# Remote-controlled misting toy spider

**Who it is for**
- Children from six, bought as a gift from an online toy brand.
- Buyers choose it from a short video. They send it back if a leg arrives broken or it does not run at once.

**What it must do**
- Run forward and back on hard indoor floors at 0.12 m/s or more, with all eight legs moving.
- Turn round within a 1 m square without being picked up.
- Light its eyes, play tunes and blow cool mist from its mouth, made from plain tap water. It holds 2 ml, and a child refills it. Spilt water must do no harm.
- Obey a hand-held remote across a living room, up to 4 m. Keys: forward, back, music, two programmes, three mist settings.

**Limits**
- Spider, legs moving: 330 mm across, 280 mm long, 110 mm high.
- Remote: 130 x 70 x 32 mm.
- Both together, with cells: 650 g.
- AA cells in both (IEC R6, up to 14.5 x 50.5 mm); 4.5 V in the spider. Three hours' driving per set.

**Handling**
- A child's hand presses on the back or head with 50 N.
- Children hold the wheels and legs while it runs, and pick it up by one leg.
- It ships assembled and must work after parcel handling.
- EN 71, EN 62115 and ASTM F963. Cells are reached only with a tool, and the fastener stays with its cover.

**Look**
- White, grey, charcoal and silver, with red eyes.

**Cost and volume**
- 100,000 a year. It is a cheap toy, so cost decides between workable options.

**Maker**
- A toy factory with assembly lines, spraying, pad printing, ultrasonic welding, moulding presses and a toolroom; suppliers for die casting, electronics, springs, stamping, rubber, turned and headed parts, textiles and packaging.

The designer's answer:

## What the toy has to carry

Spider, remote and five cells are budgeted at 440 + 5 × 23 = 555 g. The spider takes about 454 g of that, or 4.5 N. Four cases size the parts:

- 50 N on the back, above the rear axle: 25 N per rear wheel, or all 50 N on one if the hand lies over it.
- 50 N on the head, 64 mm ahead of the axle on a 76 mm wheelbase: 50 × 64/76 = 42 N on the front wheel.
- Lifting by one claw: 4.5 N, doubled to 9 N for a jerk.
- Wheels or legs held while the motor runs.

## Choices that fix the layout

| Question | Options | What settles it |
|---|---|---|
| What carries the weight | Walking legs, or wheels with rowing legs | On four claws, each takes 1.1 N at 96 mm from its knuckle, so 2.7 N at a drive arm of 39 mm. Four at a 2.2 mm throw need up to 24 mN m; the drive gives about 15. Wheels. |
| How it turns | Second motor, or a front wheel that swings over in reverse | There are no left or right keys, and a second motor needs its own gearing and driver. Swinging wheel. |
| How the mist is made | Heater, or vibrating mesh disc | Boiling 1 ml takes 2.6 kJ, 29 minutes at 1.5 W, and it is hot. Mesh disc. |
| Remote link | Radio or infrared | Radio needs no reflections, but costs a module and approvals. Infrared. |
| First reduction | Spur stages or worm | One worm and a 30-tooth wheel give 30:1 in one mesh. Worm. |

The legs reach 119 mm from their hips. The middle hips stand 26.5 mm off centre, so the spider measures at most 2 × (26.5 + 119) = 291 mm across.

## One motor for a wheel and eight legs

A size-130 motor gives 0.7 mN m at 7,500 rpm. The worm gives 30:1, and an 11-tooth pinion driving 22-tooth gears through idlers gives 2:1, so axle and cranks turn at 125 rpm.

- Speed: π × 24 mm × 125/60 = 157 mm/s.
- Torque at 35% efficiency: 0.7 × 60 × 0.35 = 14.7 mN m, or 1.2 N at the tyre less what the legs take. Rolling at 5% of the weight needs 0.2 N.

Only the left rear wheel is driven. The right one idles, so no tyre scrubs in a curve, at the price of half the traction.

A clutch protects the train. A spring compressed from 7 to 3.9 mm presses the worm wheel onto four 45° dogs with 2.0 N, 2.4 N over their crests. At a 2.75 mm radius and friction of 0.2 to 0.4, it slips at 10 to 15 mN m. Running needs 7 on that shaft, and the stalled motor would give 28.

## Four cranks row eight legs

Each crank has an off-centre hole in both ends, half a turn apart, one for a left leg and one for a right. Neighbouring cranks also stand half a turn apart, so four legs reach forward as four push back. Cranks 13 mm apart have 12 mm tip circles, so idlers link them and all turn the same way.

A lever from each leg runs through its hip arm and ends in a 2.8 mm ball that slides in the crank's hole. The circling ball sweeps the outer legs about 7.5° each way and the middle ones 6°, and lifts all of them about 3°. The claws hang 6 mm above the floor at mid-stroke and come close to it at the lowest point.

The lever is a polycarbonate leaf with a 1.2 mm waist. It bends when a hand pushes the leg to its stops, which spares the crank.

The hip arm turns on two journals whose bearings are centred 11.2 mm apart. Lifting by a claw gives 9 × 119/11.2 = 96 N on each. At the upper journal's root that is 96 × 2/8.5 = 23 MPa, against about 60 for acetal.

## Turning on reverse

The front wheel trails its kingpin by 5 mm and stands 7 mm to its side. Forward drag holds the arm on a straight stop; reverse drag swings it 20° to a second stop. With the arm swung over, the wheelbase is 79 mm, so the turning radius is 79/tan 20° = 217 mm, which sweeps roughly 0.75 m over the claws.

The pressed head puts 42 N on a 2 mm wheel pin, 2.2 mm from its arm: 42 × 2.2/0.785 = 118 MPa. The rear axle sees 25 × 5.7/0.785 = 182 MPa. Drawn C10C yields near 300 MPa, so both hold. With the hand over one wheel the axle sees 50 × 5.7/0.785 = 363 MPa and bends; it needs a stronger steel or a shorter overhang.

## Keeping water and current apart

The tank's inside is about 16.6 × 28.6 × 5.6 mm. Of that 2.66 ml, corners, seam, ribs and wick take about 0.5, so it holds just over 2 ml. A felt wick lifts the water to the disc, which lies between an O-ring and a silicone cushion. The filler neck reaches the underside and is sealed to the belly, so the vent opens outside and spilt water cannot creep in round the neck. A tethered plug closes it.

The main board sits above the battery well, at the other end of the body. Its six sockets differ in series or pin count, but a short PH plug also enters a longer PH socket: motor, receiver and lamps need a series each. Face wires run through two clips on the gear cover, clear of the cranks. No wire enters a leg. Motor, mist, speaker and three lamps draw 0.25 + 0.4 + 0.15 + 0.045 = 0.85 A, or about 1.03 A while the clutch slips. The 1.1 A resettable fuse carries less when warm, which has to be worked out.

## Pieces, materials and processes

At 100,000 a year, and 800,000 each of hip arms, femurs, tibias and claws, moulds pay for nearly everything. Colours decide many of the splits.

| Pieces | Material | Process and what it asks |
|---|---|---|
| Belly, upper shell, mask, back plate, fangs, doors, remote shells | ABS | Injection moulded; shells 2 mm, drafted posts and ribs |
| Femur, tibia, claw, knuckle caps | ABS | Injection moulded, all but the caps hollow; tibia sprayed silver |
| Gear case and cover, hip plates, tank, lid, disc retainer, wheels | ABS | Injection moulded |
| Hip arms, gears, cranks, collars, steering arm | Acetal | Injection moulded; gates off running faces |
| Rockers (leg levers), lenses, light guide | PC | Injection moulded |
| Axle, clutch pin, wheel pin, kingpin | Steel C10C | Cold headed, nickel plated |
| Clutch spring | Spring steel | Coiled |
| Tyres; fill plug, key mat | Rubber; silicone | Compression moulded |
| Disc cushion; wick | Silicone; felt | Die cut |
| Boards | FR4 | Etched, placed, soldered |

Bought: motor, worm, mist disc, O-ring, speaker, switch, lamps, infrared parts, connectors, contacts, dowel pins, screws, inserts and cells.

## Building and opening it

1. Build clutch, motor and axle into the gear case, point the crank holes at their timing pips, and close the cover.
2. Cement the tank round its wick, then add seal, disc, cushion and retainer.
3. Put contacts, switch, steering, gearbox and speaker into the belly.
4. Tilt each leg so that its ball enters the crank, then drop the hip into its socket. Two hip plates hold all eight.
5. Add mist unit, plug, fangs and board, and plug in the leads.
6. Lower the finished top and drive five screws from below.

The wires let the top lift 50 mm for unplugging. The mist unit is bonded and is replaced whole. Each battery door has a hook and one M2.5 screw. The screw's 1.8 mm waist turns freely in a 2.1 mm hole that its thread cannot drop through.

## Check against the brief

| Target | Verdict |
|---|---|
| 0.12 m/s | 0.157 m/s by calculation at 4.5 V, 0.12 at about 3.7 V; to be tested on run-down cells, with a faster ratio if they sag further |
| Turn within 1 m | About 0.75 m by geometry; the arm's swing on slippery floors to be tested |
| Eyes, tunes, cool mist | Lamps, speaker and disc provided; the boards' circuits, tunes and programmes are not in the model yet; mist output to be tested, and it weakens as the cells run down |
| 2 ml, harmless spills | Met for volume, just over 2 ml; the filling syringe is still to be drawn; seals, drips from the vent, and spills into the underside's openings, to be tested |
| Remote at 4 m | Eight keys drawn, without their switches; range to be tested. The receiver looks upward, so beyond about 1.5 m it relies on light scattered by ceiling and walls |
| Spider 330 x 280 x 110 mm | Met: about 291 x 252 x 92 mm with legs at their furthest |
| Remote 130 x 70 x 32 mm | Met: 120 x 63 x 28 mm over emitter and keys |
| 650 g | 555 g budgeted; to be weighed |
| AA cells, 4.5 V | Met, three in the spider and two in the remote; each has 14.7 x 54 mm, spring included, for 14.5 x 50.5 mm |
| Three hours' driving | (0.25 + 0.03) × 3 = 0.84 Ah of about 2; to be tested |
| 50 N on back or head | Wheel pin passes; rear axle fails with the hand over one wheel and must be strengthened; shell, belly, gearbox, steering arm, wheels and screws to be tested |
| Held while running | Clutch slips at 10 to 15 mN m; friction scatter to be tested |
| Lifted by one leg | Journal sees 23 of 60 MPa at 9 N, without the notch at its sharp root, which needs a fillet; whole leg to be tested |
| Parcel handling | To be tested in its carton |
| Toy standards | Tool-opened doors with captive screws; full tests to be done |
| Look | Met with coloured mouldings and sprayed tibias |
| Low cost | Not costed |

The slim legs are the weakest point: about 24 N at a claw brings the hip journal to its limit. At their lowest the claws clear the floor by only 0.6 mm, and play lets them brush it; they must be shortened.

design.py (build123d, millimetres) builds the pieces and their assembly, and ends with product, the parts list, where each made piece names the folder of its shop programs. Part 1 of 3:

FILE: design.py
from functools import cache
from math import acos, asin, atan2, cos, degrees, dist, hypot, pi, radians, sin, tan

from build123d import *


# The spider faces -x; its left side is -y.
SIDES = (-1, 1)
WALL = 2
DRAFT = 0.7  # ribs, posts and bores
SHUT_OFF = 3.5  # lean of a window's edge, where the mould's halves shut on each other
GAP = 0.1  # between a shell and the trim that is bonded on it
SEAM = 26  # height of the joint between belly and upper shell

# Domes: middle x, reach to the front and to the rear, half width, height, fullness in plan (front, rear) and in elevation
HEAD = (10, 45, 40, 36, 46, 2.05, 2.3, 2.45)
CROWN = (10, 50, 37, 37, 48.5, 2.05, 2.3, 2.5)
ABDOMEN = (95, 63.5, 57, 50.8, 63.2, 2.18, 2.2, 2.55)
DOME_LEAN = 0.03  # draft at the rim, as a share of the radius

# Upper shell
CROWN_FOOT = 54  # the face is open below this height
CROWN_PLAN = [(-29.8, 0), (-29.7, 3.6), (-28.2, 7.4), (-24.8, 10.8), (-13, 15.2), (0, 16.8), (13, 17), (27, 15.8), (31.5, 12.6), (33.5, 0)]
CROWN_DRAFT, CROWN_EDGE = 4, 0.9
FACE_X = -5.4  # foot of the face opening's rear edge
COLLAR_X, COLLAR_STEP, NECK_FILLET = 46, 0.5, 1.2
RIB_X, RIB_FOOT, RIB_DEPTH, RIB_ROOT = (74, 98, 122), 52, 8, 0.6  # across the abdomen
ARC_X, ARC_Z, ARC_STEP, ARC_RADII = 95, 23.5, 0.4, (34, 24, 14)
# Lips that rise to the back plate, before the eyelet and behind the tail: x where each leaves the shell, its tilt, its half plan
LIPS = [(48.6, 13, [(47, 11.4), (51.7, 11.4), (55.4, 5.4)]), (135, -7, [(137, 11), (124.3, 11), (128.1, 5.1)])]
SHELL_SCREWS = [(6.5, -28.5, 34), (6.5, 28.5, 34), (82, -39, 44), (82, 39, 44), (142.5, 0, 44)]  # x, y, top of the belly's post
BOSS_D, BOSS_SINK, POST_D = 5.6, 1.2, 8.2

# Thread-forming screws: diameter, length, pilot hole, clearance hole, room for the head
SHELL_SCREW = (2.6, 8, 2.1, 2.9, 5.4)
SMALL_SCREW = (2.3, 8, 1.8, 2.6, 4.8)
# Captive door screw: thread, length, waist and its length, the door's hole; its nut, a knurled heat-set insert: hole, length
DOOR_SCREW, DOOR_NUT = (2.5, 8, 1.8, 4.6, 2.1), (3.5, 4)

# Face mask; outlines are (x, z) on the side of the head
MASK_TOP = 1.5  # outer face above the head
MASK_EDGE = [(-45, 26.2), (-3.5, 27), (-3.2, 44), (-0.5, 54), (-1.2, 76), (-45, 76)]
EYE = [(-25.2, 46.4), (-23, 48.9), (-19.5, 50.7), (-13.4, 51), (-10.6, 49.7), (-8.7, 47.9), (-11.6, 45.4), (-15, 44), (-18.8, 43.3), (-22.6, 43.8)]
EYE_X, EYE_Z = -16.5, 47
# Ridges of the face, section by section: foot, crest, foot as (degrees round from the nose, z), and the crest's height above the head
BROW = [((13, 40.5), (19.5, 41.5), (22, 42), 1.3), ((7, 48), (19, 47), (22.6, 45.5), 2.4), ((10, 57), (22.3, 54.6), (27.5, 51.4), 2.9), ((25, 64), (30.8, 58.6), (32, 55.6), 3),
        ((45, 65), (45.6, 59.4), (45.4, 56.2), 3), ((64, 64), (60, 57.8), (60, 54.2), 2.9), ((78, 61), (73, 54.6), (71, 50), 2.6)]
UPPER_LID = [((18, 46.5), (21.8, 45), (22.5, 44.2), 1.7), ((23.5, 52.4), (29, 49.4), (31, 46.4), 2.6), ((29.5, 57.2), (37.4, 53), (37.6, 49.6), 3.2),
             ((45, 57.6), (49.3, 53.8), (50, 50.2), 3.1), ((62.5, 55.6), (60.6, 53.6), (57.5, 47.6), 2.7), ((68, 46), (66.4, 45.6), (59, 46.6), 1.9)]
LOWER_LID = [((19, 43), (22, 44.7), (22.7, 45.7), 1.7), ((29.5, 39.8), (33, 42.2), (35, 44.6), 2.6), ((43.6, 37.8), (44, 40.7), (43.5, 44), 2.8),
             ((55.7, 41.6), (55, 43.7), (52.5, 45.8), 2.5), ((61.6, 40.6), (61, 43), (58.5, 47.4), 2.4), ((68.2, 44.6), (66.6, 45.2), (59.5, 47.8), 1.8)]
CHEEK = [((11, 42), (11, 35.5), (11, 29), 2.3), ((26, 41), (25.5, 33.7), (26, 26.5), 2.5), ((37, 39.5), (36.5, 33.3), (37, 26.2), 2.6),
         ((52, 42), (52, 34.6), (52, 26.4), 2.6), ((57, 42), (56.5, 31.4), (56.5, 26.4), 2.7), ((73, 45), (73, 36), (73, 26.4), 2.1)]
FANG_NOTCH = [(11, 20), (24, 20), (24, 25.5), (19.8, 31.2), (11, 32.4)]  # (y, z)
NOSE_HALF, NOSE_EDGE, NOSE_RIDGE, CHIN_Z, CHIN_HALF = 10.2, 2.3, 3, 13.5, 8
MOUTH_Z, MOUTH_D, MOUTH_BACK = 29.5, 12.4, -34
LAMP_Z = 18.2
TOOTH_Y, TOOTH = 5.6, [(-33, 22.6), (-37, 22.3), (-39.2, 20.6), (-39.2, 16), (-37.4, 10.1), (-33, 10)]

# Fangs; outlines are (distance from the root, z)
FANG_ROOT, FANG_SPLAY, FANG_PEG = (-32.4, 15.4), 24, -4.2
FANG_BASE = [(-6.6, 19), (0, 19.2), (7.4, 21.2), (7.2, 32.2), (6, 32.8), (1, 30.6), (-6.2, 30.2)]
FANG_SHANK = [(6, 21.2), (15.5, 23), (16, 32.4), (6.4, 31.2)]
FANG_BACK, FANG_EDGE = [(17.5, 35), (24, 31), (30.5, 22.5), (33.8, 13)], [(29.6, 11.5), (26, 17), (20.5, 21.3), (14.4, 22.6)]

# Back plate; outlines are half plans (x, y)
PLATE_TOP = 1.3
PLATE_PLAN = [(56, 5.5), (51, 13.6), (126, 13.6), (123.5, 11), (127.5, 5)]
# Its two wings, section by section: x, inner and outer y, fullness
WING = [(49.4, 12.8, 20.6, 0.4), (54, 12.2, 24.8, 0.8), (63, 12.2, 28.2, 1), (77, 12.8, 28.2, 1), (92, 13, 28.2, 1), (106, 12.8, 28.6, 1), (117, 12.4, 29, 0.9), (124, 12.2, 26, 0.7), (128.6, 12.8, 20.4, 0.4)]
WING_EDGE, WING_CAMBER = 1.1, [(0, 0), (0.12, 0.6), (0.45, 1.2), (0.8, 1.5), (1, 1.3)]
WING_HEEL = 0.5  # below this height the wing's outer edge turns in, square to the shell
SCALE_X, SCALE_PITCH, SCALES, SCALE_TILT = 55, 15, 4, 5.5
EYELET_X, EYELET_D, EYELET_HOLE, EYELET_TOP = 55, 8.4, 4.4, 82.8
PLATE_PEGS = [(x, y) for x in (72, 112) for y in (-19, 19)]
GATE_DISH = (5.5, 0.7)  # across, and clear height: a pocket under the plate for the stub of the shell's sprue
RECEIVER_Z, RECEIVER_LENS, GUIDE_D, GUIDE_SINK = 72, 2.1, 4.1, 0.5

# Legs; outlines are (distance from the hip's upright axis, z) at mid-stroke
KNUCKLE = (23, 19)
CAP_D, CAP_T, CAP_Y = 13, 1.7, 4.5
KNUCKLE_PIN, KNUCKLE_PIN_L = 2.5, 10  # ISO 2338
LOBE_R, LEG_WALL, PEAK_R = 6, 1.8, 0.9
FEMUR_BACK = [(17.8, 28.6), (27, 38.5), (36.5, 46)]
FEMUR_KNEE = [(35.6, 46), (36, 51), (53.2, 66.4)]
FEMUR_NOSE = [FEMUR_KNEE[-1], (56.6, 60), (57.4, 53), (54.8, 45), (49, 39.4)]
FEMUR_EDGE = [(44.5, 38.6), (36.5, 26), (28, 15.6)]
FEMUR_SIDE = [FEMUR_BACK, (47, 46), FEMUR_EDGE, [(KNUCKLE[0] + LOBE_R * cos(radians(a)), KNUCKLE[1] - LOBE_R * sin(radians(a))) for a in (40, 65, 90, 120, 150, 180)]]
FEMUR_HALF, FEMUR_KNEE_HALF, FEMUR_ROOM = 4.35, 4.9, 3.1
SOCKET_X, SOCKET_FLOOR, SOCKET_HOLE = (26.6, 30), 1.2, 1.8  # socket that takes the rocker; a hole in its floor clears the rocker's gate mark
POCKET_LIP = (19.4, 27)  # where the roof of the room for the hip arm begins to fall
# Ribs inside femur and claw; each has a step on which an end of the tibia seats
FEMUR_RIB = [(28.6, 38.7), (47.8, 38.9), (47.8, 40.4), (45.42, 40.45), (45.72, 57.4), (37, 50), (37, 45.8)]
CLAW_RIB = [(101, 39), (83.6, 39.3), (83.6, 41.1), (86.12, 41.15), (85.9, 53), (89.6, 53)]
TIBIA_TOP, TIBIA_EDGE = [(52, 62), (60, 61.3), (70, 59), (82, 54.8)], [(86, 41.2), (70, 43), (58, 42.3), (45.5, 40.5)]
TIBIA_HALF, TIBIA_LEAN, TIBIA_DOT = 3.1, 0.012, 3.2
CLAW_ROOT = [(79.5, 40), (79.7, 52), (80.6, 62.9)]
CLAW_BACK, CLAW_EDGE = [CLAW_ROOT[-1], (90, 54.3), (100, 42.3), (110, 26), (119, 6.1)], [(113.8, 5.9), (108, 16.5), (100, 27), (90, 35), (79.5, 40)]
CLAW_HALF, CLAW_TIP_HALF = 4.8, 2.3
HIP_HALF, HIP_ROOM, HIP_FOOT, HIP_ROOF, HIP_WALL, HIP_TAIL, HIP_BOX = 2.95, 1.5, 17.4, 25.6, 1.15, -3, 13.4  # a closed box from its tail to HIP_BOX
HIP_PEG, HIP_PEG_ENDS, HIP_PLAY, HIP_BOSS = 4.4, (15.4, 29.4), 0.12, 7  # a journal below and one above
HIP_STUB = [(11.8, HIP_ROOF), (12.3, 30.4), (19, 26)]  # stops the femur 5.5 degrees up
HIP_TOE = [(26.3, 18.15), (29.4, 17.85), (29.4, 17.2), (27, 14.5)]  # stops it 5.5 degrees down
WINDOW_W, SILL = (8.2, 8.6, 8.9, 9.2), 17  # each window stops its hip just past the stroke
WINDOW_RELIEFS, WINDOW_RELIEF_Z = [(0, -1, 1.4), (3, 1, 0.5)], 19.5  # hip, way and width by which the end windows open above their stops, to let the tilted leg in
ROCKER, ROCKER_BALL, ROCKER_PAD, ROCKER_PAD_X, ROCKER_WAIST_X = 2.6, 2.8, 2.7, -1.5, 12
ROCKER_ROOT, ROCKER_WAIST, ROCKER_ELBOW, ROCKER_NECK = 2, 1.2, 1.8, 1.1  # thickness in plan
ROCKER_HEAD, ROCKER_HEAD_X = 3.4, 20.6  # height of its end, and where that begins

# Hips from the front: x, y of the upright axis, the legs' mean angles (left, right; rearward is +), y of the rocker's ball
HIPS = [(-15.5, 22, (-37, -30), 5.1), (-1, 26.5, (-14, -14), 5.3), (14, 26.5, (14, 14), 5.3), (28.5, 22, (30, 30), 5.1)]
HIP_MID = (HIPS[0][0] + HIPS[3][0]) / 2
HIP_PLATE_Z, HIP_PLATE_T, HIP_PLATE_Y, HIP_SCREW_Y, HIP_SPIGOT, HIP_WEB_TURN = HIP_ROOF + 0.2, 2, 15.7, 18.5, 1, 21

# Gear train, module 0.5; centres are (x, z)
MODULE, BACKLASH, FACE, HUB, PIN, PIN_BORE, PIN_PRESS = 0.5, 0.1, 3.2, 4.2, 2, 2.15, 1.98
CRANK_TEETH, IDLER_TEETH, TRANSFER_TEETH, PINION_TEETH, WHEEL_TEETH, PINION_SHIFT = 22, 18, 36, 11, 30, 0.4
CRANK_PITCH, CRANK_Z, CRANK_D, CRANK_HALF, THROW = 13, 21.5, 9.4, 7.5, 2.2
CRANK_ANGLE = 250  # where the first left crank pin stands
AXLE = (74, 12)
TRANSFER_WEB, TRANSFER_HUB, COLLAR_D = 1.6, 7.2, 6.5
THRUST_D, THRUST_H = 4, 0.5  # pads on case and cover, which keep the flat gears and their gate marks off the walls
GEAR_PIN_L, CLUTCH_PIN_L = 8, 18
WORM_D, WORM_L, WORM_Y = 5, 12, 5.3  # pitch diameter, length, offset from the spur train
CLUTCH_FACE, CLUTCH_BACK, COLLAR_AT, COLLAR_T, CLUTCH_DOGS = 3.7, 6.9, 10.8, 2, 4


def apart(a, b):
    """Centre distance of two spur gears."""
    return MODULE * (a + b) / 2


def toward(centre, distance, angle):
    return centre[0] + distance * cos(radians(angle)), centre[1] + distance * sin(radians(angle))


def bearing(a, b):
    return degrees(atan2(b[1] - a[1], b[0] - a[0]))


def between(a, ra, b, rb, side):
    """The centre that lies ra from a and rb from b, to the left (1) or right (-1) of the line from a to b."""
    d = dist(a, b)
    return toward(a, ra, bearing(a, b) + side * degrees(acos((ra * ra + d * d - rb * rb) / (2 * ra * d))))


CRANKS = [(HIP_MID + (k - 1.5) * CRANK_PITCH, CRANK_Z) for k in range(4)]
TRANSFERS = [toward(AXLE, apart(CRANK_TEETH, TRANSFER_TEETH), 162)]
TRANSFERS.append(toward(TRANSFERS[0], apart(TRANSFER_TEETH, TRANSFER_TEETH), 183))
IDLERS = [between(a, apart(CRANK_TEETH, IDLER_TEETH), b, apart(CRANK_TEETH, IDLER_TEETH), 1) for a, b in zip(CRANKS, CRANKS[1:])]
IDLERS.append(between(CRANKS[3], apart(CRANK_TEETH, IDLER_TEETH), TRANSFERS[1], apart(IDLER_TEETH, TRANSFER_TEETH), -1))
CLUSTER = toward(TRANSFERS[0], apart(TRANSFER_TEETH, PINION_TEETH) + PINION_SHIFT * MODULE, 66)
MOTOR = (CLUSTER[0] - 10.5, CLUSTER[1] + (MODULE * WHEEL_TEETH + WORM_D) / 2)  # the can's front
MOTOR_D, MOTOR_FLATS, MOTOR_L, MOTOR_SHAFT_L, MOTOR_BOSS, MOTOR_TAB = 20.1, 15.1, 25, 9, 6.1, 6.6  # size 130
WORM_START = 3  # from the can's front

# Gearbox
BOX_IN, BOX_OUT, BOX_DEEP, BOX_WALL, BOX_SLEEVE, SLEEVE_D = 2.3, 3.8, 13, 1.5, 17.8, 4.8
BOX_ROOM = [(-19.6, 19), (-15.5, 14.9), (21.5, 14.9), (24.5, 5.7), (77, 5.7), (80.6, 9), (80.6, 17), (74, 23), (74, 41.5), (54.8, 41.5), (54.8, 47.7), (29.3, 47.7), (29.3, 34.8), (-10.5, 34.8), (-19.6, 24.5)]
BOX_FLAT = BOX_ROOM[:7] + [(68, 28.5), (68, BOX_ROOM[-2][1])] + BOX_ROOM[-2:]  # the part of it round the spur gears, which runs out in the deep pockets
CLUTCH_ROOM, WORM_ROOM = 8.8, 3.9  # from their axes to the walls
BOX_FILLET, BOX_FLAT_FILLET = 0.75, 0.5  # inside corners; smaller round the spur gears, whose teeth run close
BOX_SCREWS = [(-16.4, 32.6), (12, 12), (76.8, 24.4), (60, 44.4)]
BOX_EARS, BOX_EAR_Y, BOX_EAR_Z, BOX_EAR_T = (19.5, 79.8), 10, 14.2, 3
CLIP_X, CLIP_Z, CLIP_GAP, CLIP_REACH = (0, 38), 34, 1.8, 9.2  # wire clips on the cover

# Belly
BELLY_Z, TAIL_Z, HEAD_ROUND, ABDOMEN_ROUND = 14, 12, 3, 6.5  # under the head, under the abdomen
KNUCKLE_ROOM_AT, KNUCKLE_ROOM_D, KNUCKLE_ROOM_LEAN = (31.5, 46.5), 40, 5  # a hollow in each flank of the abdomen clears the rear knuckle
KEEL_X, KEEL_HALF, KEEL_Z, KEEL_SLOPE = (-21, 87), 17, 2.5, 12
KEEL_FILLET = 0.9  # inside corners
WHEEL_D, WHEEL_RIM, WHEEL_W, WHEEL_Y = 24, 20, 6, 18.5
NOSE_WHEEL_X, NOSE_WHEEL_D, NOSE_WHEEL_RIM, NOSE_WHEEL_W = -2, 12.5, 9, 4
STEER_AT, STEER_ANGLE, STEER_FINGER, STEER_STOP = (-7, -7), 20, 6.5, 2.4
STEER_PIN_Z, STEER_PIN_L, STEER_HUB = 4.1, 11.5, (6.6, 13.3)  # foot and length of the kingpin; the arm's hub, from and to
STEER_PLAY, STEER_FOOT = 0.4, 4.2  # room under kingpin and arm; the arm's underside at the wheel pin
STEER_RELIEF = (0.5, 7.8, -2.1, 5)  # recess in the keel under that foot: x and y from the kingpin, from and to
NOSE_SLOT = [(5, -3), (5, 6.2), [(5, 6.2), (-2, 5.6), (-9, 2.8), (-12.6, -0.6), (-11, -3.4), (-6, -3)]]
FILL_X, FILL_NECK, FILL_BORE, FILL_DISH, VENT_D = -26.4, 7.6, 5.2, 10.6, 0.9
PLUG_D, PLUG_FLANGE, PLUG_GRIP, PLUG_ANCHOR, ANCHOR_D = 5.9, 9, (6.4, 1.8, 5), (-22.6, -17), 2.2
CHIN_NOTCH, WELL_SLOT = (-32.4, 4), (22.5, 33, 1.6)  # rear edge and half width; from y, to y and width of the slots through the front screw wells
SPEAKER_AT, SPEAKER_D, SPEAKER_H, SPEAKER_Z = (60, 21), 28, 5, 25.2
SWITCH_AT, SWITCH_L, SWITCH_W, SWITCH_H, SWITCH_TRAVEL, SWITCH_PIN = (68, -31.5), 12.7, 6.9, 8, 4, 4.7

# Battery wells for AA cells (IEC R6), which lie along y above the door
WELL_X = 112
CELL_D, CELL_L, CELL_PITCH, CELL_Z = 14.3, 50.3, 14.7, 9.2
WELL_HALF, WELL_H, WELL_WALL, DOOR_T, DOOR_LAP, DOOR_SCREW_Y, DOOR_EAR_Y, DOOR_HOOK = 28.2, 16.6, 1.6, 1.6, 1.7, 34.2, -34.9, 1.8
WELL_FILLET = 0.8  # inside corners
DOOR_SEAT, DOOR_CUP, DOOR_NUT_Z, NAIL_NOTCH = 2, 3.3, 7, (10.5, 8, 1.4)
DOOR_POST = DOOR_NUT_Z + DOOR_NUT[1]
CONTACT_W, CONTACT_H, CONTACT_T, CONTACT_DOME, CONTACT_TAG, CONTACT_BARB = 11.5, 14.6, 0.4, 1.4, 21.4, 1.3

# Mist unit
TANK_X, TANK_HALF, TANK_Z, TANK_WALL = (-29.3, -22.5), 9.5, (BELLY_Z + WALL, 47), 1.2
TANK_SCREW, TANK_EAR_Z, TANK_FILLET = (-20, 12.4), 27.5, 0.6
DISC_D, DISC_T, DISC_SEAT, DISC_OPEN, DISC_CUSHION, DISC_SPIGOT, LEAD_WAY = 16, 0.7, 1.2, 9, 0.8, 0.3, 4
WICK_T, WICK_L, WICK_TURN, LID_TONGUE = 4, 11.4, 26, 1.3
MOUTH_LAMP_SIZE, LAMP_SHELF = (3.5, 2.8, 1.9), 1.2

# Boards
BOARD_AT, BOARD_L, BOARD_W, BOARD_T, BOARD_HOLES = (WELL_X, 0, 38), 48, 48, 1.6, [(x, y) for x in (-18, 18) for y in (-20, 20)]
# Plug series (JST PH, XH and ZH, Molex PicoBlade): pitch, the header's length beyond its row of pins, its width and height, the height with its plug
SERIES = {"PH": (2, 3.9, 4.5, 6, 8), "XH": (2.5, 4.9, 5.75, 7, 9.8), "ZH": (1.5, 3, 3.5, 4.5, 5.6), "PicoBlade": (1.25, 3, 3.2, 4.2, 5.7)}
# Sockets on the main board: series, pins, x, y of the row's middle; the rows run along y. No two are alike, so no lead fits another's socket
SOCKETS = {"motor": ("PH", 2, -19.5, -11), "lamps": ("PH", 6, -19.5, 1), "mist": ("PicoBlade", 2, -19.5, 12.5),
           "power": ("XH", 2, -9.6, -19), "speaker": ("ZH", 2, -9, 19), "receiver": ("PH", 3, -11.5, 0)}

# Remote control, about the middle of its keys; its nose points to +x
REMOTE_AT, REMOTE_TURN = (-8, -181.7), 13.3
REMOTE_PLAN = [(31, 0), (22, 22.8), (-1, 31.6), (-20, 25.4), (-38, 21.6), (-63, 25.4), (-77.5, 19.5), (-81.5, 0)]
REMOTE_DECK = [(26.5, 0), (18.8, 18.8), (0, 26.4), (-17, 19.6), (-31, 13.6), (-48, 17), (-64, 19.4), (-74.5, 13.5), (-76.5, 0)]
REMOTE_SPINE = [(23.5, 0), (16.6, 16.6), (0, 23.5), (-17, 16), (-34, 6), (-58, 10), (-68.5, 7.2), (-73.6, 6.6), (-75.5, 0)]
REMOTE_SEAM, REMOTE_TOP, REMOTE_WALL, REMOTE_ROUND = 12.5, 24, 2, (4.5, 7)
DECK_Z, SPINE_Z, CEILING_Z, DIAL_D = 25.2, 25.7, 23.6, 41
KEY_GAP, KEY_TRAVEL = 0.3, 0.55
KEY_RING, KEYS, KEY_D, MUSIC_KEY_D, KEY_TOP, MAT_D, MAT_T = 12.5, 7, 7.4, 11.6, 28.4, 37, 0.9
DIAMONDS, BADGE_X = [(-29.4, 6.4), (-38, 5.6), (-45.8, 4.8)], -59
BAND_X, BAND_HALF, BAND_STEP, GRIP_X = -70, 11.5, 0.9, (-1, -8, -15)
EMITTER_X, NOSE_CONE = 29.4, (11, 7.8, 34.6)
REMOTE_WELL_X, REMOTE_BOARD_Z, REMOTE_BOARD_T, KEY_SWITCH_H = -37.6, 19.2, 1.2, 1.5
REMOTE_SCREWS = [(x, s * y) for x, y in ((17.5, 17.5), (-62, 20.2)) for s in SIDES]
REMOTE_PADS = {"cells": (-32.8, 7), "emitter": (21, 1.9)}  # x, +-y
REMOTE_BOARD_HOLES = [(-3, s * 21.3) for s in SIDES]
KEY_PLACES = [(0, 0)] + [toward((0, 0), KEY_RING, 360 * k / KEYS) for k in range(KEYS)]


# Shapes that many pieces share

UP, DOWN = (Align.CENTER, Align.CENTER, Align.MIN), (Align.CENTER, Align.CENTER, Align.MAX)


def path(items, place):
    """A closed wire through points; a list among them is one smooth curve. place puts each point in space."""
    runs = [[Vector(place(p)) for p in (item if isinstance(item, list) else [item])] for item in items]
    edges = []
    for run, following in zip(runs, runs[1:] + runs[:1]):
        if len(run) > 1:
            edges.append(Edge.make_spline(run))
        if (run[-1] - following[0]).length > 1e-6:
            edges.append(Edge.make_line(run[-1], following[0]))
    return Wire(edges)


def faired(points):
    """Bezier poles, three to a span, of a smooth closed curve through the points."""
    points, poles = [Vector(p) for p in points], []
    ways = [((p - a).normalized() * (b - p).length + (b - p).normalized() * (p - a).length).normalized() for a, p, b in zip(points[-1:] + points[:-1], points, points[1:] + points[:1])]
    for a, u, b, v in zip(points, ways, points[1:] + points[:1], ways[1:] + ways[:1]):
        reach = (b - a).length / 3 * (1 + (1 - u.dot(v)) / 6)
        poles += [a, a + u * reach, b - v * reach]
    return [(p.X, p.Y) for p in poles]


def skin(rings):
    """A solid with flat ends whose side is a band of Bezier patches. rings: the poles of a closed curve and their height, for each row of the band."""
    spans = [[[(*poles[(k + i) % len(poles)], z) for i in range(4)] for poles, z in rings] for k in range(0, len(rings[0][0]), 3)]
    ends = [Face(Wire([Edge.make_bezier(*span[row]) for span in spans])) for row in (0, -1)]
    return Solid(Shell([Face.make_bezier_surface(span) for span in spans] + ends))


def mirrored(half):
    """A whole plan from the half that starts and ends on the x axis."""
    return half + [(x, -y) for x, y in half[-2:0:-1]]


def inset(points, by):
    """The closed outline moved inward."""
    turn = 1 if sum(a[0] * b[1] - a[1] * b[0] for a, b in zip(points, points[1:] + points[:1])) > 0 else -1
    moved = []
    for a, p, b in zip(points[-1:] + points[:-1], points, points[1:] + points[:1]):
        u, v = (Vector(p) - Vector(a)).normalized(), (Vector(b) - Vector(p)).normalized()
        way = (u + v) * (turn * by / (1 + u.dot(v)))
        moved.append((p[0] - way.Y, p[1] + way.X))
    return moved


def hull(low, high):
    """The solid with flat faces between two like polygons."""
    sides = [[low[k - 1], low[k], high[k], high[k - 1]] for k in range(len(low))]
    return Solid(Shell([Face(Wire.make_polygon(corners)) for corners in (low, high, *sides)]))


def drafted(points, z0, z1, angle=DRAFT, smooth=False):
    """A prism that has the outline at z0 and narrows toward z1."""
    ends = (points, z0), (inset(points, abs(z1 - z0) * tan(radians(angle))), z1)
    if smooth:
        return skin([(faired(p), z) for p, z in ends])
    return hull(*([Vector(*q, z) for q in p] for p, z in ends))


def slab(x0, x1, y0, y1, z0, z1, angle=DRAFT):
    return drafted([(x0, y0), (x1, y0), (x1, y1), (x0, y1)], z0, z1, angle)


def rod(a, b, d, end_d=None):
    a, b = Vector(a), Vector(b)
    plane, length = Plane(a, z_dir=b - a), (b - a).length
    return Solid.make_cylinder(d / 2, length, plane) if end_d in (None, d) else Solid.make_cone(d / 2, end_d / 2, length, plane)


def post(x, y, tip, root, d, angle=DRAFT):
    """An upright boss or core pin, d across at its tip and thicker toward its root."""
    return rod((x, y, tip), (x, y, root), d, d + 2 * abs(root - tip) * tan(radians(angle)))


def pilot(x, y, mouth, floor, screw):
    """The hole for a thread-forming screw, with its lead-in."""
    d, down = screw[2] + 0.06, 0.5 if floor > mouth else -0.5
    return rod((x, y, mouth), (x, y, floor), d, d - 0.02 * abs(floor - mouth)) + rod((x, y, mouth), (x, y, mouth + down), d + 0.5, d - 0.1)


def bearing_hole(x, y, mouth, floor, d):
    """An upright bore for a journal, with its lead-in."""
    lead = 0.3 if floor > mouth else -0.3
    return post(x, y, floor, mouth, d, 0.5) + rod((x, y, mouth), (x, y, mouth + lead), d + 0.7, d)


def across(outline, y0, y1):
    """An (x, z) outline drawn from y0 to y1."""
    return Solid.extrude(Face(path(outline, lambda p: (p[0], y0, p[1]))), (0, y1 - y0, 0))


def blade(outline, x, half, slope, lean=0):
    """An (x, z) outline between two flat flanks that lie at y = +-half at x and open by slope along x; with lean, they close upward from z = 20."""
    xs = [p[0] for item in outline for p in (item if isinstance(item, list) else [item])]
    corners = ((min(xs) - 3, -1), (max(xs) + 3, -1), (max(xs) + 3, 1), (min(xs) - 3, 1))
    low, high = ([Vector(end, s * (half + slope * (end - x) - lean * (z - 20)), z) for end, s in corners] for z in (-5, 70))
    return (across(outline, -20, 20) & hull(low, high)).solid()


def ridge(outline, z, half, slope):
    """An (x, z) outline between two flat flanks that lie at y = +-half at z and close by slope upward."""
    front = [(s * (half - slope * (end - z)), end) for end, s in ((5, -1), (5, 1), (70, 1), (70, -1))]
    return (across(outline, -20, 20) & Solid.extrude(Face(path(front, lambda p: (-50, *p))), (200, 0, 0))).solid()


def rounded(solid, radius, back):
    """The solid with its flanks rounded along the run of points named back."""
    def along(edge):
        return all(any(dist((v.X, v.Z), p) < 0.01 for p in back) for v in edge.vertices()) and edge.start_point().Y * edge.end_point().Y > 0
    return solid.fillet(radius, [edge for edge in solid.edges() if along(edge)])


def blunted(solid):
    """The solid with its peak rounded, and the edges that run down from it."""
    return solid.fillet(PEAK_R, [max(solid.edges(), key=lambda edge: (edge @ 0.5).Z)])


def eased(solid, radius, rim):
    """The solid with every edge rounded but those of its flat face at height rim."""
    return solid.fillet(radius, [edge for edge in solid.edges() if abs((edge @ 0.5).Z - rim) > 0.01 and not smooth_at(solid, edge)])


def smooth_at(solid, edge):
    normals = [face.normal_at(edge @ 0.5) for face in solid.faces() if edge in face.edges()]
    return normals[0].get_angle(normals[-1]) < 1


def blended(a, b, radius):
    """Two solids as one, with a fillet where they meet."""
    both, skins = (a + b).solid(), (a.shell(), b.shell())
    return both.fillet(radius, [edge for edge in both.edges() if all(shell.distance_to(edge @ 0.5) < 0.001 for shell in skins) and not smooth_at(both, edge)])


def handle(n):
    """Length of the Bezier handles that give a quarter of a superellipse of exponent n."""
    return (8 * 2 ** (-1 / n) - 4) / 3


def plan(shape, out=0, size=1):
    """Poles of a dome's outline in plan, grown by out."""
    x, front, rear, half, _, n_front, n_rear, _ = shape
    f, r = handle(n_front), handle(n_rear)
    quarters = mirrored([(1, 0), (1, r), (r, 1), (0, 1), (-f, 1), (-1, f), (-1, 0)])
    return [(x + c * size * ((rear if c > 0 else front) + out), s * size * (half + out)) for c, s in quarters]


def dome(shape, out=0):
    """A dome that stands on the seam, grown by out all round."""
    k, crest = handle(shape[7]), 0.03
    rows = (1, 0), (1 - DOME_LEAN * k, k), (k - DOME_LEAN - crest / 3, 1), (crest, 1)
    return skin([(plan(shape, out, size), SEAM + rise * (shape[4] + out)) for size, rise in rows])


def girth(shape, z, out):
    rise = (z - SEAM) / (shape[4] + out)
    return (1 - rise ** shape[7]) ** (1 / shape[7]) - DOME_LEAN * rise


def on_head(angle, z, out):
    """The point of the head's left side that lies at angle round from its nose, out above it."""
    c, s, n = cos(radians(angle)), sin(radians(angle)), HEAD[5]
    r = girth(HEAD, z, out) / ((c / (HEAD[1] + out)) ** n + (s / (HEAD[3] + out)) ** n) ** (1 / n)
    return HEAD[0] - r * c, -r * s, z


def on_brow(y, z, out):
    """x of the head's front."""
    return HEAD[0] - (HEAD[1] + out) * (girth(HEAD, max(z, SEAM), out) ** HEAD[5] - (abs(y) / (HEAD[3] + out)) ** HEAD[5]) ** (1 / HEAD[5])


def on_top(shape, x, y, out):
    """z of a dome's top."""
    n, reach = (shape[5], shape[1]) if x < shape[0] else (shape[6], shape[2])
    size = ((abs(x - shape[0]) / (reach + out)) ** n + (abs(y) / (shape[3] + out)) ** n) ** (1 / n)
    rise = 1
    for _ in range(5):
        rise = (1 - (size + DOME_LEAN * rise) ** shape[7]) ** (1 / shape[7])
    return SEAM + rise * (shape[4] + out)


def pan(outline, rim, flat, reach, wall=0):
    """A tray from its rim at height rim to a flat face, whose edge is rounded over reach. outline(by) gives the poles of its plan, moved inward; with wall, its inside."""
    depth, reach = flat - rim - wall * (1 if flat > rim else -1), reach - wall * 0.3
    rows = (0, 0), (0.07, 0.65), (0.3, 0.94), (1, 1)
    return skin([(outline(wall + reach * inward), rim + depth * down) for inward, down in rows])


# Upper shell and its trim

def crown_block(out=0):
    return drafted(inset(mirrored(CROWN_PLAN), -out), CROWN_FOOT - out, 78, CROWN_DRAFT, smooth=True)


def crown():
    raised = (dome(CROWN) & crown_block()).solid()
    top, flank = dome(CROWN).shell(), crown_block().shell()
    return raised.fillet(CROWN_EDGE, [edge for edge in raised.edges() if max(top.distance_to(edge @ 0.5), flank.distance_to(edge @ 0.5)) < 0.01])


def face_opening():
    return across([(-50, SEAM - 1), (FACE_X, SEAM - 1), (FACE_X - (CROWN_FOOT - SEAM + 1) * tan(radians(SHUT_OFF)), CROWN_FOOT), (-50, CROWN_FOOT)], -80, 80)


def lip(x, tilt, half):
    """The shell's own surface, tipped up about the line where the lip leaves it."""
    z = on_top(ABDOMEN, x, 0, 0)
    raised = dome(ABDOMEN, -0.1).rotate(Axis((x, 0, z), (0, -1, 0)), tilt) & drafted(half + [(u, -v) for u, v in half[::-1]], z - 9, z + 12, 1)
    return raised - post(EYELET_X, 0, 70, 90, EYELET_D + 1.2)


def make_upper_shell():
    with BuildPart() as shell:
        add(dome(ABDOMEN))
        add(across([(20, SEAM - 1), (COLLAR_X, SEAM - 1), (COLLAR_X + 2.5, 90), (20, 90)], -60, 60), mode=Mode.SUBTRACT)
        for k, radius in enumerate(ARC_RADII, 1):  # stepped arcs on both flanks
            add(dome(ABDOMEN, k * ARC_STEP) & rod((ARC_X, -60, ARC_Z), (ARC_X, 60, ARC_Z), 2 * radius))
        add([lip(*row) for row in LIPS])
        add(blended(dome(HEAD), (dome(ABDOMEN, -COLLAR_STEP) & slab(20, COLLAR_X + 6, -60, 60, SEAM - 1, 90, 0)).solid(), NECK_FILLET))  # head and collar
        add(crown())
        add(dome(ABDOMEN, -WALL - COLLAR_STEP / 2), mode=Mode.SUBTRACT)
        add(dome(HEAD, -WALL), mode=Mode.SUBTRACT)
        add(dome(CROWN, -WALL - 0.3) & drafted(inset(mirrored(CROWN_PLAN), 2), CROWN_FOOT, 78, CROWN_DRAFT, smooth=True), mode=Mode.SUBTRACT)
        add(face_opening(), mode=Mode.SUBTRACT)
        add([(slab(x - 0.5, x + 0.5, -60, 60, RIB_FOOT, 90, -0.5) & dome(ABDOMEN, -1)) - dome(ABDOMEN, -WALL - RIB_DEPTH) for x in RIB_X])
        vault = dome(ABDOMEN, -WALL - COLLAR_STEP / 2).shell()
        fillet([edge for edge in shell.edges(Select.LAST) if (edge @ 0.5).Z > RIB_FOOT + 1 and vault.distance_to(edge @ 0.5) < 0.01 and any(0.3 < abs((edge @ 0.5).X - x) < 1 for x in RIB_X)], RIB_ROOT)
        for x, y, z in SHELL_SCREWS:  # screw bosses, each tied to the wall by a rib
            shape = HEAD if x < COLLAR_X else ABDOMEN
            rib = Pos(x, y) * Rot(0, 0, bearing((0, 0), (0, y)) if y else 0) * slab(0, 14, -0.5, 0.5, z + 1, 85, -0.5)
            add((post(x, y, z - BOSS_SINK, 85, BOSS_D, 0.5) + rib) & dome(shape, -1))
            add(pilot(x, y, z - BOSS_SINK, on_top(shape, x, y, -WALL) - 1, SHELL_SCREW), mode=Mode.SUBTRACT)
        add(post(EYELET_X, 0, RECEIVER_Z, 85, EYELET_HOLE + 3) & dome(ABDOMEN, -1))  # light tube of the receiver
        add(post(EYELET_X, 0, 85, RECEIVER_Z, EYELET_HOLE), mode=Mode.SUBTRACT)
        with Locations(*[(x, y, 85) for x, y in PLATE_PEGS]):
            Cylinder(1.55, 20, mode=Mode.SUBTRACT)
    return shell.part


def relief(sections, kinks=()):
    """A ridge on the left side of the face, smooth between its kinks."""
    rails = list(zip(*[(on_head(*a, 0.9), on_head(*crest, top), on_head(*b, 0.9)) for a, crest, b, top in sections]))
    ends, faces = [0, *kinks, len(sections) - 1], [Face(Wire.make_polygon([rail[k] for rail in rails])) for k in (0, -1)]
    for a, b in zip(ends, ends[1:]):
        edges = [Edge.make_spline([Vector(p) for p in rail[a:b + 1]], parameters=list(range(b + 1 - a))) for rail in rails]
        faces += [Face.make_surface_from_curves(edges[k - 1], edges[k]) for k in range(3)]
    return Solid(Shell(faces))


def eye_outline(size=1):
    points = [(EYE_X + (x - EYE_X) * size, EYE_Z + (z - EYE_Z) * size) for x, z in EYE]
    return [points[:6], points[5:] + points[:1]]


def eye_window(y0, y1, size):
    """The eye's outline from y0, widening a little toward y1."""
    return Solid.make_loft([path(eye_outline(grown), lambda p: (p[0], y, p[1])) for y, grown in ((y0, size), (y1, size + 0.09))], ruled=True)


def nose_block():
    """The ridge from the crown down to the chin, creased along the middle."""
    def section(y, out):
        front = [(on_brow(y, z, out) + 0.04 * max(SEAM - z, 0), z) for z in (CHIN_Z - 1, 20, SEAM, 33, 40, 47, 53, 58, 62)]
        return path([front, (-18, 62), (-18, CHIN_Z - 1)], lambda p: (p[0], y, p[1]))
    ribs = [section(-NOSE_HALF - 1, NOSE_EDGE), section(0, NOSE_RIDGE), section(NOSE_HALF + 1, NOSE_EDGE)]
    face = [(CHIN_HALF, CHIN_Z), (NOSE_HALF, 21), (NOSE_HALF - 0.8, 64)]
    outline = face + [(-y, z) for y, z in face[::-1]]
    return Solid.make_loft(ribs, ruled=True) & Plane.YZ * drafted(inset(outline, -0.4), -17, -42, 1.5)


def fang_place(side):
    return Pos(FANG_ROOT[0], side * FANG_ROOT[1]) * Rot(0, 0, 180 - side * FANG_SPLAY)


def mask_relief(out=0):
    """Lets the mask come down past the mist unit with 0.5 to spare"""
    half = DISC_D / 2 + 1.75 + out
    return rod((MOUTH_BACK - out, 0, MOUTH_Z), (-31, 0, MOUTH_Z), 2 * half) + slab(MOUTH_BACK - out, -31, -half, half, CHIN_Z - 1, MOUTH_Z, 0)


def make_mask():
    with BuildPart() as mask:
        add(dome(HEAD, MASK_TOP))
        for left in relief(CHEEK, (3, 4)), relief(BROW), relief(UPPER_LID, (2, 4)), relief(LOWER_LID, (3, 4)):
            add([left, left.mirror(Plane.XZ)])
        add(across(MASK_EDGE, -50, 50), mode=Mode.INTERSECT)
        add(nose_block())
        add([Pos(0, side * TOOTH_Y) * blade(TOOTH, -35, 2.1, 0.2) for side in SIDES])
        add(dome(HEAD, GAP), mode=Mode.SUBTRACT)
        add(skin([(plan(HEAD, 0.25), z) for z in (5, SEAM + 0.1)]), mode=Mode.SUBTRACT)
        add(crown_block(0.15), mode=Mode.SUBTRACT)
        for side in SIDES:
            add(eye_window(side * 10, side * 45, 0.96), mode=Mode.SUBTRACT)
            add(Plane.YZ * drafted([(side * y, z) for y, z in FANG_NOTCH], -40, -20, 0), mode=Mode.SUBTRACT)
        add(rod((-36, 0, MOUTH_Z), (MOUTH_BACK, 0, MOUTH_Z), MOUTH_D + 1.6, MOUTH_D + 0.8))
        add(rod((-40, 0, MOUTH_Z), (MOUTH_BACK, 0, MOUTH_Z), MOUTH_D + 1, MOUTH_D - 2), mode=Mode.SUBTRACT)
        add(mask_relief(), mode=Mode.SUBTRACT)
        add(rod((-40, 0, LAMP_Z), (-30, 0, LAMP_Z), 3.1), mode=Mode.SUBTRACT)
    return mask.part


LAMP_SEAT = 19.5  # y of the eye lamp's flange


def lens(side):
    with BuildPart() as part:
        add(dome(HEAD, 1.4))
        add(Solid.make_loft([path(eye_outline(size), lambda p: (p[0], side * y, p[1])) for y, size in ((12, 1), (40, 0.92))], ruled=True), mode=Mode.INTERSECT)
        rim = Solid.make_loft([path(eye_outline(size), lambda p: (p[0], side * y, p[1])) for y, size in ((12, 1.2), (40, 1.1))], ruled=True)
        add(dome(HEAD, GAP / 2) & rim)  # flange behind the mask
        add(dome(HEAD, -1.1), mode=Mode.SUBTRACT)
        add(rod((EYE_X, side * LAMP_SEAT, EYE_Z), (EYE_X, side * 32, EYE_Z), 5.2, 5.5) & dome(HEAD, -0.5))  # lamp socket
        add(rod((EYE_X, side * LAMP_SEAT, EYE_Z), (EYE_X, side * (LAMP_SEAT + 5), EYE_Z), 3.06), mode=Mode.SUBTRACT)
    return part.part


def make_left_lens():
    return lens(-1)


def make_right_lens():
    with BuildPart() as part:
        add(mirror(make_left_lens(), Plane.XZ, mode=Mode.PRIVATE))
    return part.part


def fang_room(out=0):
    outline = [(-1.4 - out, 10), (27.7 + out, 10), [(27.4 + out, 21), (23, 28.6 + out), (18, 31.6 + out)], (15, 30.4 + out), (6, 29.6 + out), (-1.2 - out, 28.8 + out)]
    return ridge(outline, 21, 1.55 + out, 0.014)


def make_fang():
    with BuildPart() as fang:
        add(rounded(ridge(FANG_BASE, 19, 3.5, 0.03), 0.9, FANG_BASE[3:6]))
        add(rounded(ridge(FANG_SHANK, 21, 2.9, 0.02), 0.8, FANG_SHANK[2:]))
        add(rounded(blade([FANG_BACK, FANG_EDGE, (15, 32)], 15, 3.7, -0.1, 0.014), 1.1, FANG_BACK))
        add(fang_room(), mode=Mode.SUBTRACT)
        add(post(FANG_PEG, 0, 28.5, 18, 2.5, 0.5), mode=Mode.SUBTRACT)  # sits on a peg of the belly
    return fang.part


def plate_scale(k):
    """One of the overlapping scales: the plate's own surface, tipped up about the scale's front edge."""
    x = SCALE_X + k * SCALE_PITCH
    end = x + SCALE_PITCH
    tipped = dome(ABDOMEN, PLATE_TOP - 0.1).rotate(Axis((x, 0, on_top(ABDOMEN, x, 0, PLATE_TOP)), (0, -1, 0)), SCALE_TILT)
    half = [(x + 1.7, 0), (x + 1.7, 5.5), (x + 1, 12.6), (end - 5.5, 12.6), (end + 1.2, 5.8), (end + 1.2, 2.6), (end + 3.2, 1.8), (end + 3.2, 0)]
    outline = [p for p in mirrored(half) if p[1]]
    low = min(on_top(ABDOMEN, edge, 12, 0) for edge in (x, end)) - 1
    return tipped & drafted(outline, low, low + 14, 4)


def wing(side):
    def section(x, inner, outer, full):
        point = lambda y, out: (x, side * y, on_top(ABDOMEN, x, y, out))
        top = [point(outer + (inner - outer) * share, WING_EDGE + rise * full) for share, rise in WING_CAMBER]
        return path([top, point(inner - 0.7, -1.5), point(outer - 1.2, -1.5), point(outer + 0.1, WING_HEEL)], tuple)
    return Solid.make_loft([section(*row) for row in WING])


def gate_dish(out=0):
    summit = SEAM + ABDOMEN[4]
    return post(ABDOMEN[0], 0, summit + GATE_DISH[1] + out, summit - 1, GATE_DISH[0] + 2 * out, 45)


def make_back_plate():
    with BuildPart() as plate:
        add(dome(ABDOMEN, PLATE_TOP))
        for k in range(SCALES):
            add(plate_scale(k))
        add(drafted(PLATE_PLAN + [(x, -y) for x, y in PLATE_PLAN[::-1]], 66, 96, 1), mode=Mode.INTERSECT)
        add([wing(side) for side in SIDES])
        add(post(EYELET_X, 0, EYELET_TOP, 74, EYELET_D - 1.2, 10))
        add(dome(ABDOMEN, GAP), mode=Mode.SUBTRACT)
        add(post(EYELET_X, 0, 72, 90, EYELET_HOLE - 0.2), mode=Mode.SUBTRACT)
        add(gate_dish(), mode=Mode.SUBTRACT)
        for x, y in PLATE_PEGS:
            top = on_top(ABDOMEN, x, y, 0)
            add(post(x, y, top - 4, top + 1, 2.8))
    return plate.part


def make_light_guide():
    with BuildPart() as guide:  # leads infrared down to the receiver: direct from a remote nearby, scattered by ceiling and walls from further off
        add(post(0, 0, EYELET_TOP - GUIDE_SINK - RECEIVER_Z, RECEIVER_LENS + 0.2, GUIDE_D - 0.15, 0.5))
        with Locations((0, 0, RECEIVER_LENS + 0.2)):
            Cylinder(EYELET_HOLE / 2, 1.5, align=UP)
    return guide.part


# Legs

def pocket_roof():
    """Its outer end, behind the rocker's socket."""
    middle = SOCKET_X[1] + SOCKET_FLOOR / 2
    return middle, POCKET_LIP[1] - (middle - POCKET_LIP[0]) * tan(radians(SHUT_OFF))


def femur_room(out=0):
    """The channel under the femur's back, open outward; its flanks follow the tibia's."""
    back = [(x + 1 - out * 0.7, z - 1 + out * 0.7) for x, z in FEMUR_BACK]
    end, lip = pocket_roof(), POCKET_LIP
    outline = [(back[0][0] - 0.5, lip[1]), back, (37.4 - out, 45.6), (37.5 - out, 50.3 + out), (51.8, 62.1 + out), (62, 62.4 + out), (62, 10), (end[0], 10), end, lip]
    return blade(outline, 18, FEMUR_ROOM + out, tan(radians(0.6)), TIBIA_LEAN)

def femur_pocket(out=0):
    """The room for the hip arm, open inward."""
    end, lip = pocket_roof(), POCKET_LIP
    return blade([(10, 10), (end[0], 10), end, lip, (lip[0], 27.8), (10, 28)], end[0], HIP_HALF + 0.05 + out, -tan(radians(0.6)))


def knuckle_bore(d, reach=6):
    return rod((KNUCKLE[0], -reach, KNUCKLE[1]), (KNUCKLE[0], reach, KNUCKLE[1]), d)


def make_femur():
    slope, (mouth, floor) = tan(radians(0.6)), SOCKET_X
    with BuildPart() as femur:
        add(rounded(blade(FEMUR_SIDE, 17, FEMUR_HALF, slope), 1.1, FEMUR_BACK))
        add(blunted(rounded(blade([*FEMUR_KNEE[:2], FEMUR_NOSE, (44.8, 38.8)], 36, FEMUR_KNEE_HALF, slope), 1.2, FEMUR_KNEE[1:])))
        add(femur_room(), mode=Mode.SUBTRACT)
        add(femur_pocket(), mode=Mode.SUBTRACT)
        add(blade(FEMUR_RIB, 47.8, 0.55, -slope))
        add(slab(mouth, floor + SOCKET_FLOOR, -3.4, 3.4, CRANK_Z - 3, CRANK_Z + 3, 0) & across([(20, 10), (23.3, 10), (40.3, 31), (20, 31)], -5, 5))
        with Locations((floor, 0, CRANK_Z)):
            Box(floor - mouth, ROCKER - 0.03, ROCKER_HEAD - 0.03, align=(Align.MAX, Align.CENTER, Align.CENTER), mode=Mode.SUBTRACT)
        add([knuckle_bore(KNUCKLE_PIN + 0.02), rod((floor, 0, CRANK_Z), (floor + SOCKET_FLOOR, 0, CRANK_Z), SOCKET_HOLE)], mode=Mode.SUBTRACT)
    return femur.part


def tibia_room(out=0):
    top = [(x, z - 2 + out) for x, z in ((52.6, 62), *TIBIA_TOP[1:-1], (81.4, 55))]
    return ridge([(47.4 - out, 35), (47.7 - out, 55.4 + out), top, (83.9 + out, 50.6 + out), (84.2 + out, 35)], 41, TIBIA_HALF - 1.7 + out, TIBIA_LEAN)


def make_tibia():
    with BuildPart() as tibia:
        add(rounded(ridge([(45.8, 57.1), TIBIA_TOP, (85.8, 51.6), TIBIA_EDGE], 41, TIBIA_HALF, TIBIA_LEAN), 0.9, TIBIA_TOP))
        add(tibia_room(), mode=Mode.SUBTRACT)
        x, z = TIBIA_TOP[1]
        add(rod((x, 0, z - 0.55), (x, 0, z + 1), TIBIA_DOT - 0.6, TIBIA_DOT + 0.6), mode=Mode.SUBTRACT)  # dimple with a pip
        add(rod((x, 0, z - 0.55), (x, 0, z - 0.1), 1.4, 1.1))
    return tibia.part


def claw_room(out=0):
    """The socket for the tibia, and the hollow behind it."""
    x, slope = CLAW_ROOT[0][0], (CLAW_TIP_HALF - CLAW_HALF) / 40
    back = [(89.3 + out, 51.9 + out), (98.3 + out, 41.2 + out), (108.1 + out, 25.2 + out), (112.2 + out, 16.4)]
    socket = blade([(70, 56.2 + out), (79.5, 55.9 + out), (82 + out, 54.9 + out), (86.1 + out, 51.7 + out), (86.2 + out, 30), (70, 30)], x, TIBIA_HALF + 0.37 + out / 2, -0.01, TIBIA_LEAN)
    return socket + blade([(70, 52.4 + out), back, (105, 16), (70, 15.5)], x, CLAW_HALF - LEG_WALL + out, slope * 0.92)


def make_claw():
    with BuildPart() as claw:
        add(blunted(rounded(blade([CLAW_ROOT, CLAW_BACK, CLAW_EDGE], CLAW_ROOT[0][0], CLAW_HALF, (CLAW_TIP_HALF - CLAW_HALF) / 40), 1.4, CLAW_BACK)))
        add(claw_room(), mode=Mode.SUBTRACT)
        add(blade(CLAW_RIB, 83.6, 0.5, 0.01))
    return claw.part


def make_knuckle_cap():
    with BuildPart() as cap:
        Cylinder(CAP_D / 2, CAP_T, align=UP)
        fillet(cap.edges().sort_by(Axis.Z)[-1], 0.9)
        add(rod((0, 0, 0), (0, 0, KNUCKLE_PIN_L / 2 - CAP_Y + 0.1), KNUCKLE_PIN + 0.06), mode=Mode.SUBTRACT)  # sits on the end of the knuckle pin and shuts it in
    return cap.part


def hip_room(out=0):
    """The channel under the stub and between the cheeks, open below."""
    roof, bridge = HIP_ROOF - HIP_WALL + out, HIP_TOE[0][0] - 1.2
    end = [(bridge, 10), (bridge, HIP_TOE[0][1]), (bridge - (roof - 0.6 - HIP_TOE[0][1]) * tan(radians(SHUT_OFF)), roof - 0.6)]
    return ridge([(HIP_BOX - 0.3, 10), *end, (18.4, roof - 0.6), (HIP_BOX + 0.3, 27.4 + out), (HIP_BOX, roof)], HIP_FOOT, HIP_ROOM + 0.05 + out, 0.01)


def hip_tunnel(start):
    """The rocker swings up and down in here; it narrows outward."""
    half = lambda x: (HIP_ROOF - HIP_FOOT) / 2 - HIP_WALL - 0.035 * (x - HIP_TAIL)
    outline = [(x, CRANK_Z + way * half(x)) for x, way in ((start, -1), (HIP_BOX + 0.1, -1), (HIP_BOX + 0.1, 1), (start, 1))]
    return blade(outline, HIP_BOX, HIP_ROOM - 0.08, -0.009)


def make_hip_arm():
    bridge = HIP_TOE[0][0] - 1.2
    with BuildPart() as arm:
        lower = [toward(KNUCKLE, 4.6, angle) for angle in (-90, -125, -158)]
        outline = [(HIP_TAIL, HIP_FOOT), (HIP_TAIL + 0.15, HIP_ROOF), *HIP_STUB, (19.3, 23.4), (25.5, 23.2), *HIP_TOE, lower, (lower[-1][0] - 0.6, HIP_FOOT)]
        add(rounded(ridge(outline, HIP_FOOT, HIP_HALF, 0.01), 0.6, HIP_STUB[1:]))
        add([hip_room(), hip_tunnel(HIP_TAIL - 1)], mode=Mode.SUBTRACT)
        add(slab(bridge - 0.5, HIP_TOE[0][0] + 0.01, -HIP_ROOM - 0.02, HIP_ROOM + 0.02, HIP_TOE[0][1], 25, -0.6), mode=Mode.SUBTRACT)  # over the toe, which ties the cheeks together
        for end, root, face in zip(HIP_PEG_ENDS, (HIP_FOOT, HIP_ROOF), (0, -1)):  # journals
            journal = post(0, 0, end, root, HIP_PEG - 0.04, 0.5)
            add(journal.chamfer(0.35, None, [journal.edges().sort_by(Axis.Z)[face]]))
        add(post(0, 0, HIP_ROOF + 0.6, HIP_PEG_ENDS[1], 1.4), mode=Mode.SUBTRACT)
        add(knuckle_bore(KNUCKLE_PIN + 0.1), mode=Mode.SUBTRACT)
    return arm.part


def rocker_line(k, side):
    """Elbow and ball of a rocker in its leg's plan, and the way that its tail points."""
    x, y, angles, ball_y = HIPS[k]
    angle, shift = abs(angles[side > 0]), abs(CRANKS[k][0] - x)
    elbow = shift / sin(radians(angle))
    return (-elbow, 0), toward((-elbow, 0), y - ball_y - elbow * cos(radians(angle)), 180 - angle), 180 - angle


def rocker(k, side):
    """A leaf spring from the femur's socket through the hip arm, bent square to its crank and ending in a ball.
    Its head stops on the socket's floor and is keyed there by the knuckle pin. The leaf gives when a hand holds the leg or pushes it to a stop."""
    elbow, ball, way = rocker_line(k, side)
    mouth, floor = SOCKET_X
    stations = [(floor, ROCKER - 0.6), (floor - 0.4, ROCKER), (mouth, ROCKER), (mouth - 1.2, ROCKER_ROOT), (ROCKER_WAIST_X, ROCKER_WAIST), (ROCKER_PAD_X, ROCKER_ELBOW)]
    mitre = ROCKER_ELBOW / 2 / sin(radians(way / 2))
    flanks = [[(x, hand * width / 2) for x, width in stations] + [toward(elbow, hand * mitre, way / 2), toward(ball, hand * ROCKER_NECK / 2, way - 90)] for hand in SIDES]
    heights = [(-30, ROCKER), (ROCKER_HEAD_X - 2, ROCKER), (ROCKER_HEAD_X, ROCKER_HEAD), (floor - 0.4, ROCKER_HEAD), (floor, ROCKER_HEAD - 0.6)]
    with BuildPart() as part:
        with BuildSketch() as leaf:
            Polygon(*flanks[1], *flanks[0][::-1], align=None)
            fillet(leaf.vertices().sort_by_distance(elbow)[:2], 3)
            with Locations((ROCKER_PAD_X, 0)):
                Circle(ROCKER_PAD / 2)  # bears in the hip arm
        extrude(amount=ROCKER_HEAD, both=True)
        with BuildSketch(Plane.XZ):
            Polygon(*[(x, -high / 2) for x, high in heights], *[(x, high / 2) for x, high in heights[::-1]], align=None)
            with Locations(*[(KNUCKLE[0], hand * (CRANK_Z - KNUCKLE[1])) for hand in SIDES]):
                Circle(KNUCKLE_PIN / 2 + 0.02, mode=Mode.SUBTRACT)  # a saddle for the pin, either way up
        extrude(amount=15, both=True, mode=Mode.INTERSECT)
        with BuildSketch(Plane((*ball, 0), x_dir=toward((0, 0), 1, way), z_dir=toward((0, 0), 1, way - 90))):  # the neck clears the crank's hole
            for hand in SIDES:
                Polygon(*[(u, hand * v) for u, v in ((0, 0.6), (0, 2), (-9, 2), (-9, 1.4), (-3.6, 0.7))][::hand], align=None)
        extrude(amount=2, both=True, mode=Mode.SUBTRACT)
        with Locations(Location(ball, (0, 0, way + 180))):
            Sphere(ROCKER_BALL / 2, rotation=(0, 90, 0))
    return part.part


def make_front_rocker():
    return rocker(0, -1)


def make_outer_rocker():
    return rocker(3, 1)


def make_middle_rocker():
    return rocker(1, 1)


# Belly and battery well

def well_room(cells, out=0):
    """The room for the cells, above the door."""
    half = cells * CELL_PITCH / 2 + 0.25 + out
    return eased(slab(-half, half, -WELL_HALF + 2.1 - out, WELL_HALF - 2.1 + out, 0, WELL_H + out, 0.6), WELL_FILLET + out, 0)


def cell_x(cells, k):
    return (k - (cells - 1) / 2) * CELL_PITCH


def contacts(cells):
    """Each contact plate's middle x, its end of the well and the cells that it spans."""
    last = [(cell_x(cells, cells - 1), -1 if cells % 2 else 1, 1)]
    return [(cell_x(cells, 0), 1, 1)] + [(cell_x(cells, k + 0.5), 1 if k % 2 else -1, 2) for k in range(cells - 1)] + last


def door_plan(cells, out=0):
    x, y, ear = cells * CELL_PITCH / 2 + DOOR_LAP + out, WELL_HALF + DOOR_LAP + out, cells * 4 + out
    half = [(4 + out, DOOR_SCREW_Y + 3.4 + out), (5.5 + out, y), (x - 1.5, y), (x, y - 1.5), (x, 1.5 - y), (x - 1.5, -y), (ear + 2, -y), (ear, DOOR_EAR_Y - out)]
    return half + [(-u, v) for u, v in half[::-1]]


def well_walls(cells):
    half = cells * CELL_PITCH / 2 + 0.3 + WELL_WALL
    walls = eased(slab(-half, half, -WELL_HALF - WELL_WALL, WELL_HALF + WELL_WALL, 1, WELL_H + WELL_WALL, 0.6), WELL_FILLET + WELL_WALL, 1)
    return walls + drafted(door_plan(cells, 1.6), 1, DOOR_T + 1.6) + post(0, DOOR_SCREW_Y, DOOR_POST, 1, 9.4)


def well_pockets(cells):
    """What opens to the outside: the room, the slots of the contacts, the door's seat and its screw hole with the nut's pocket above it."""
    pockets = [well_room(cells), drafted(door_plan(cells, 0.25), -0.5, DOOR_T + 0.05), rod((0, DOOR_SCREW_Y, 1), (0, DOOR_SCREW_Y, DOOR_CUP), 7.2), post(0, DOOR_SCREW_Y, DOOR_NUT_Z, DOOR_CUP, 3.1)]
    mouth = (0, DOOR_SCREW_Y, DOOR_POST)
    pockets += [rod((0, DOOR_SCREW_Y, DOOR_NUT_Z), mouth, DOOR_NUT[0]), rod(mouth, (0, DOOR_SCREW_Y, DOOR_POST - 0.3), DOOR_NUT[0] + 0.6, DOOR_NUT[0])]
    for x, end, span in contacts(cells):
        half = (CONTACT_W + (span - 1) * CELL_PITCH) / 2 + 0.25
        pockets.append(slab(x - half, x + half, *sorted((end * (WELL_HALF - 1.1), end * (WELL_HALF + 0.15))), DOOR_T, WELL_H, 0.5))
        pockets.append(slab(x - half + 1.2, x + half - 1.2, *sorted((end * (WELL_HALF - 3), end * (WELL_HALF - 0.5))), DOOR_T, WELL_H, 0.5))
        if span == 1:
            pockets.append(slab(x - 1.7, x + 1.7, *sorted((end * (WELL_HALF - 0.97), end * (WELL_HALF + 0.02))), WELL_H - 1, WELL_H + WELL_WALL + 0.1, 0))
    return pockets


def hook_window(cells, floor):
    """The door's hook reaches through here and lies on the floor."""
    half = cells * 4 - 1.2
    return slab(-half, half, DOOR_EAR_Y - 3, DOOR_EAR_Y + 4.4, floor, 5, 0) + slab(-half, half, DOOR_EAR_Y - 0.2, DOOR_EAR_Y + 4.4, 1, 5, 0)
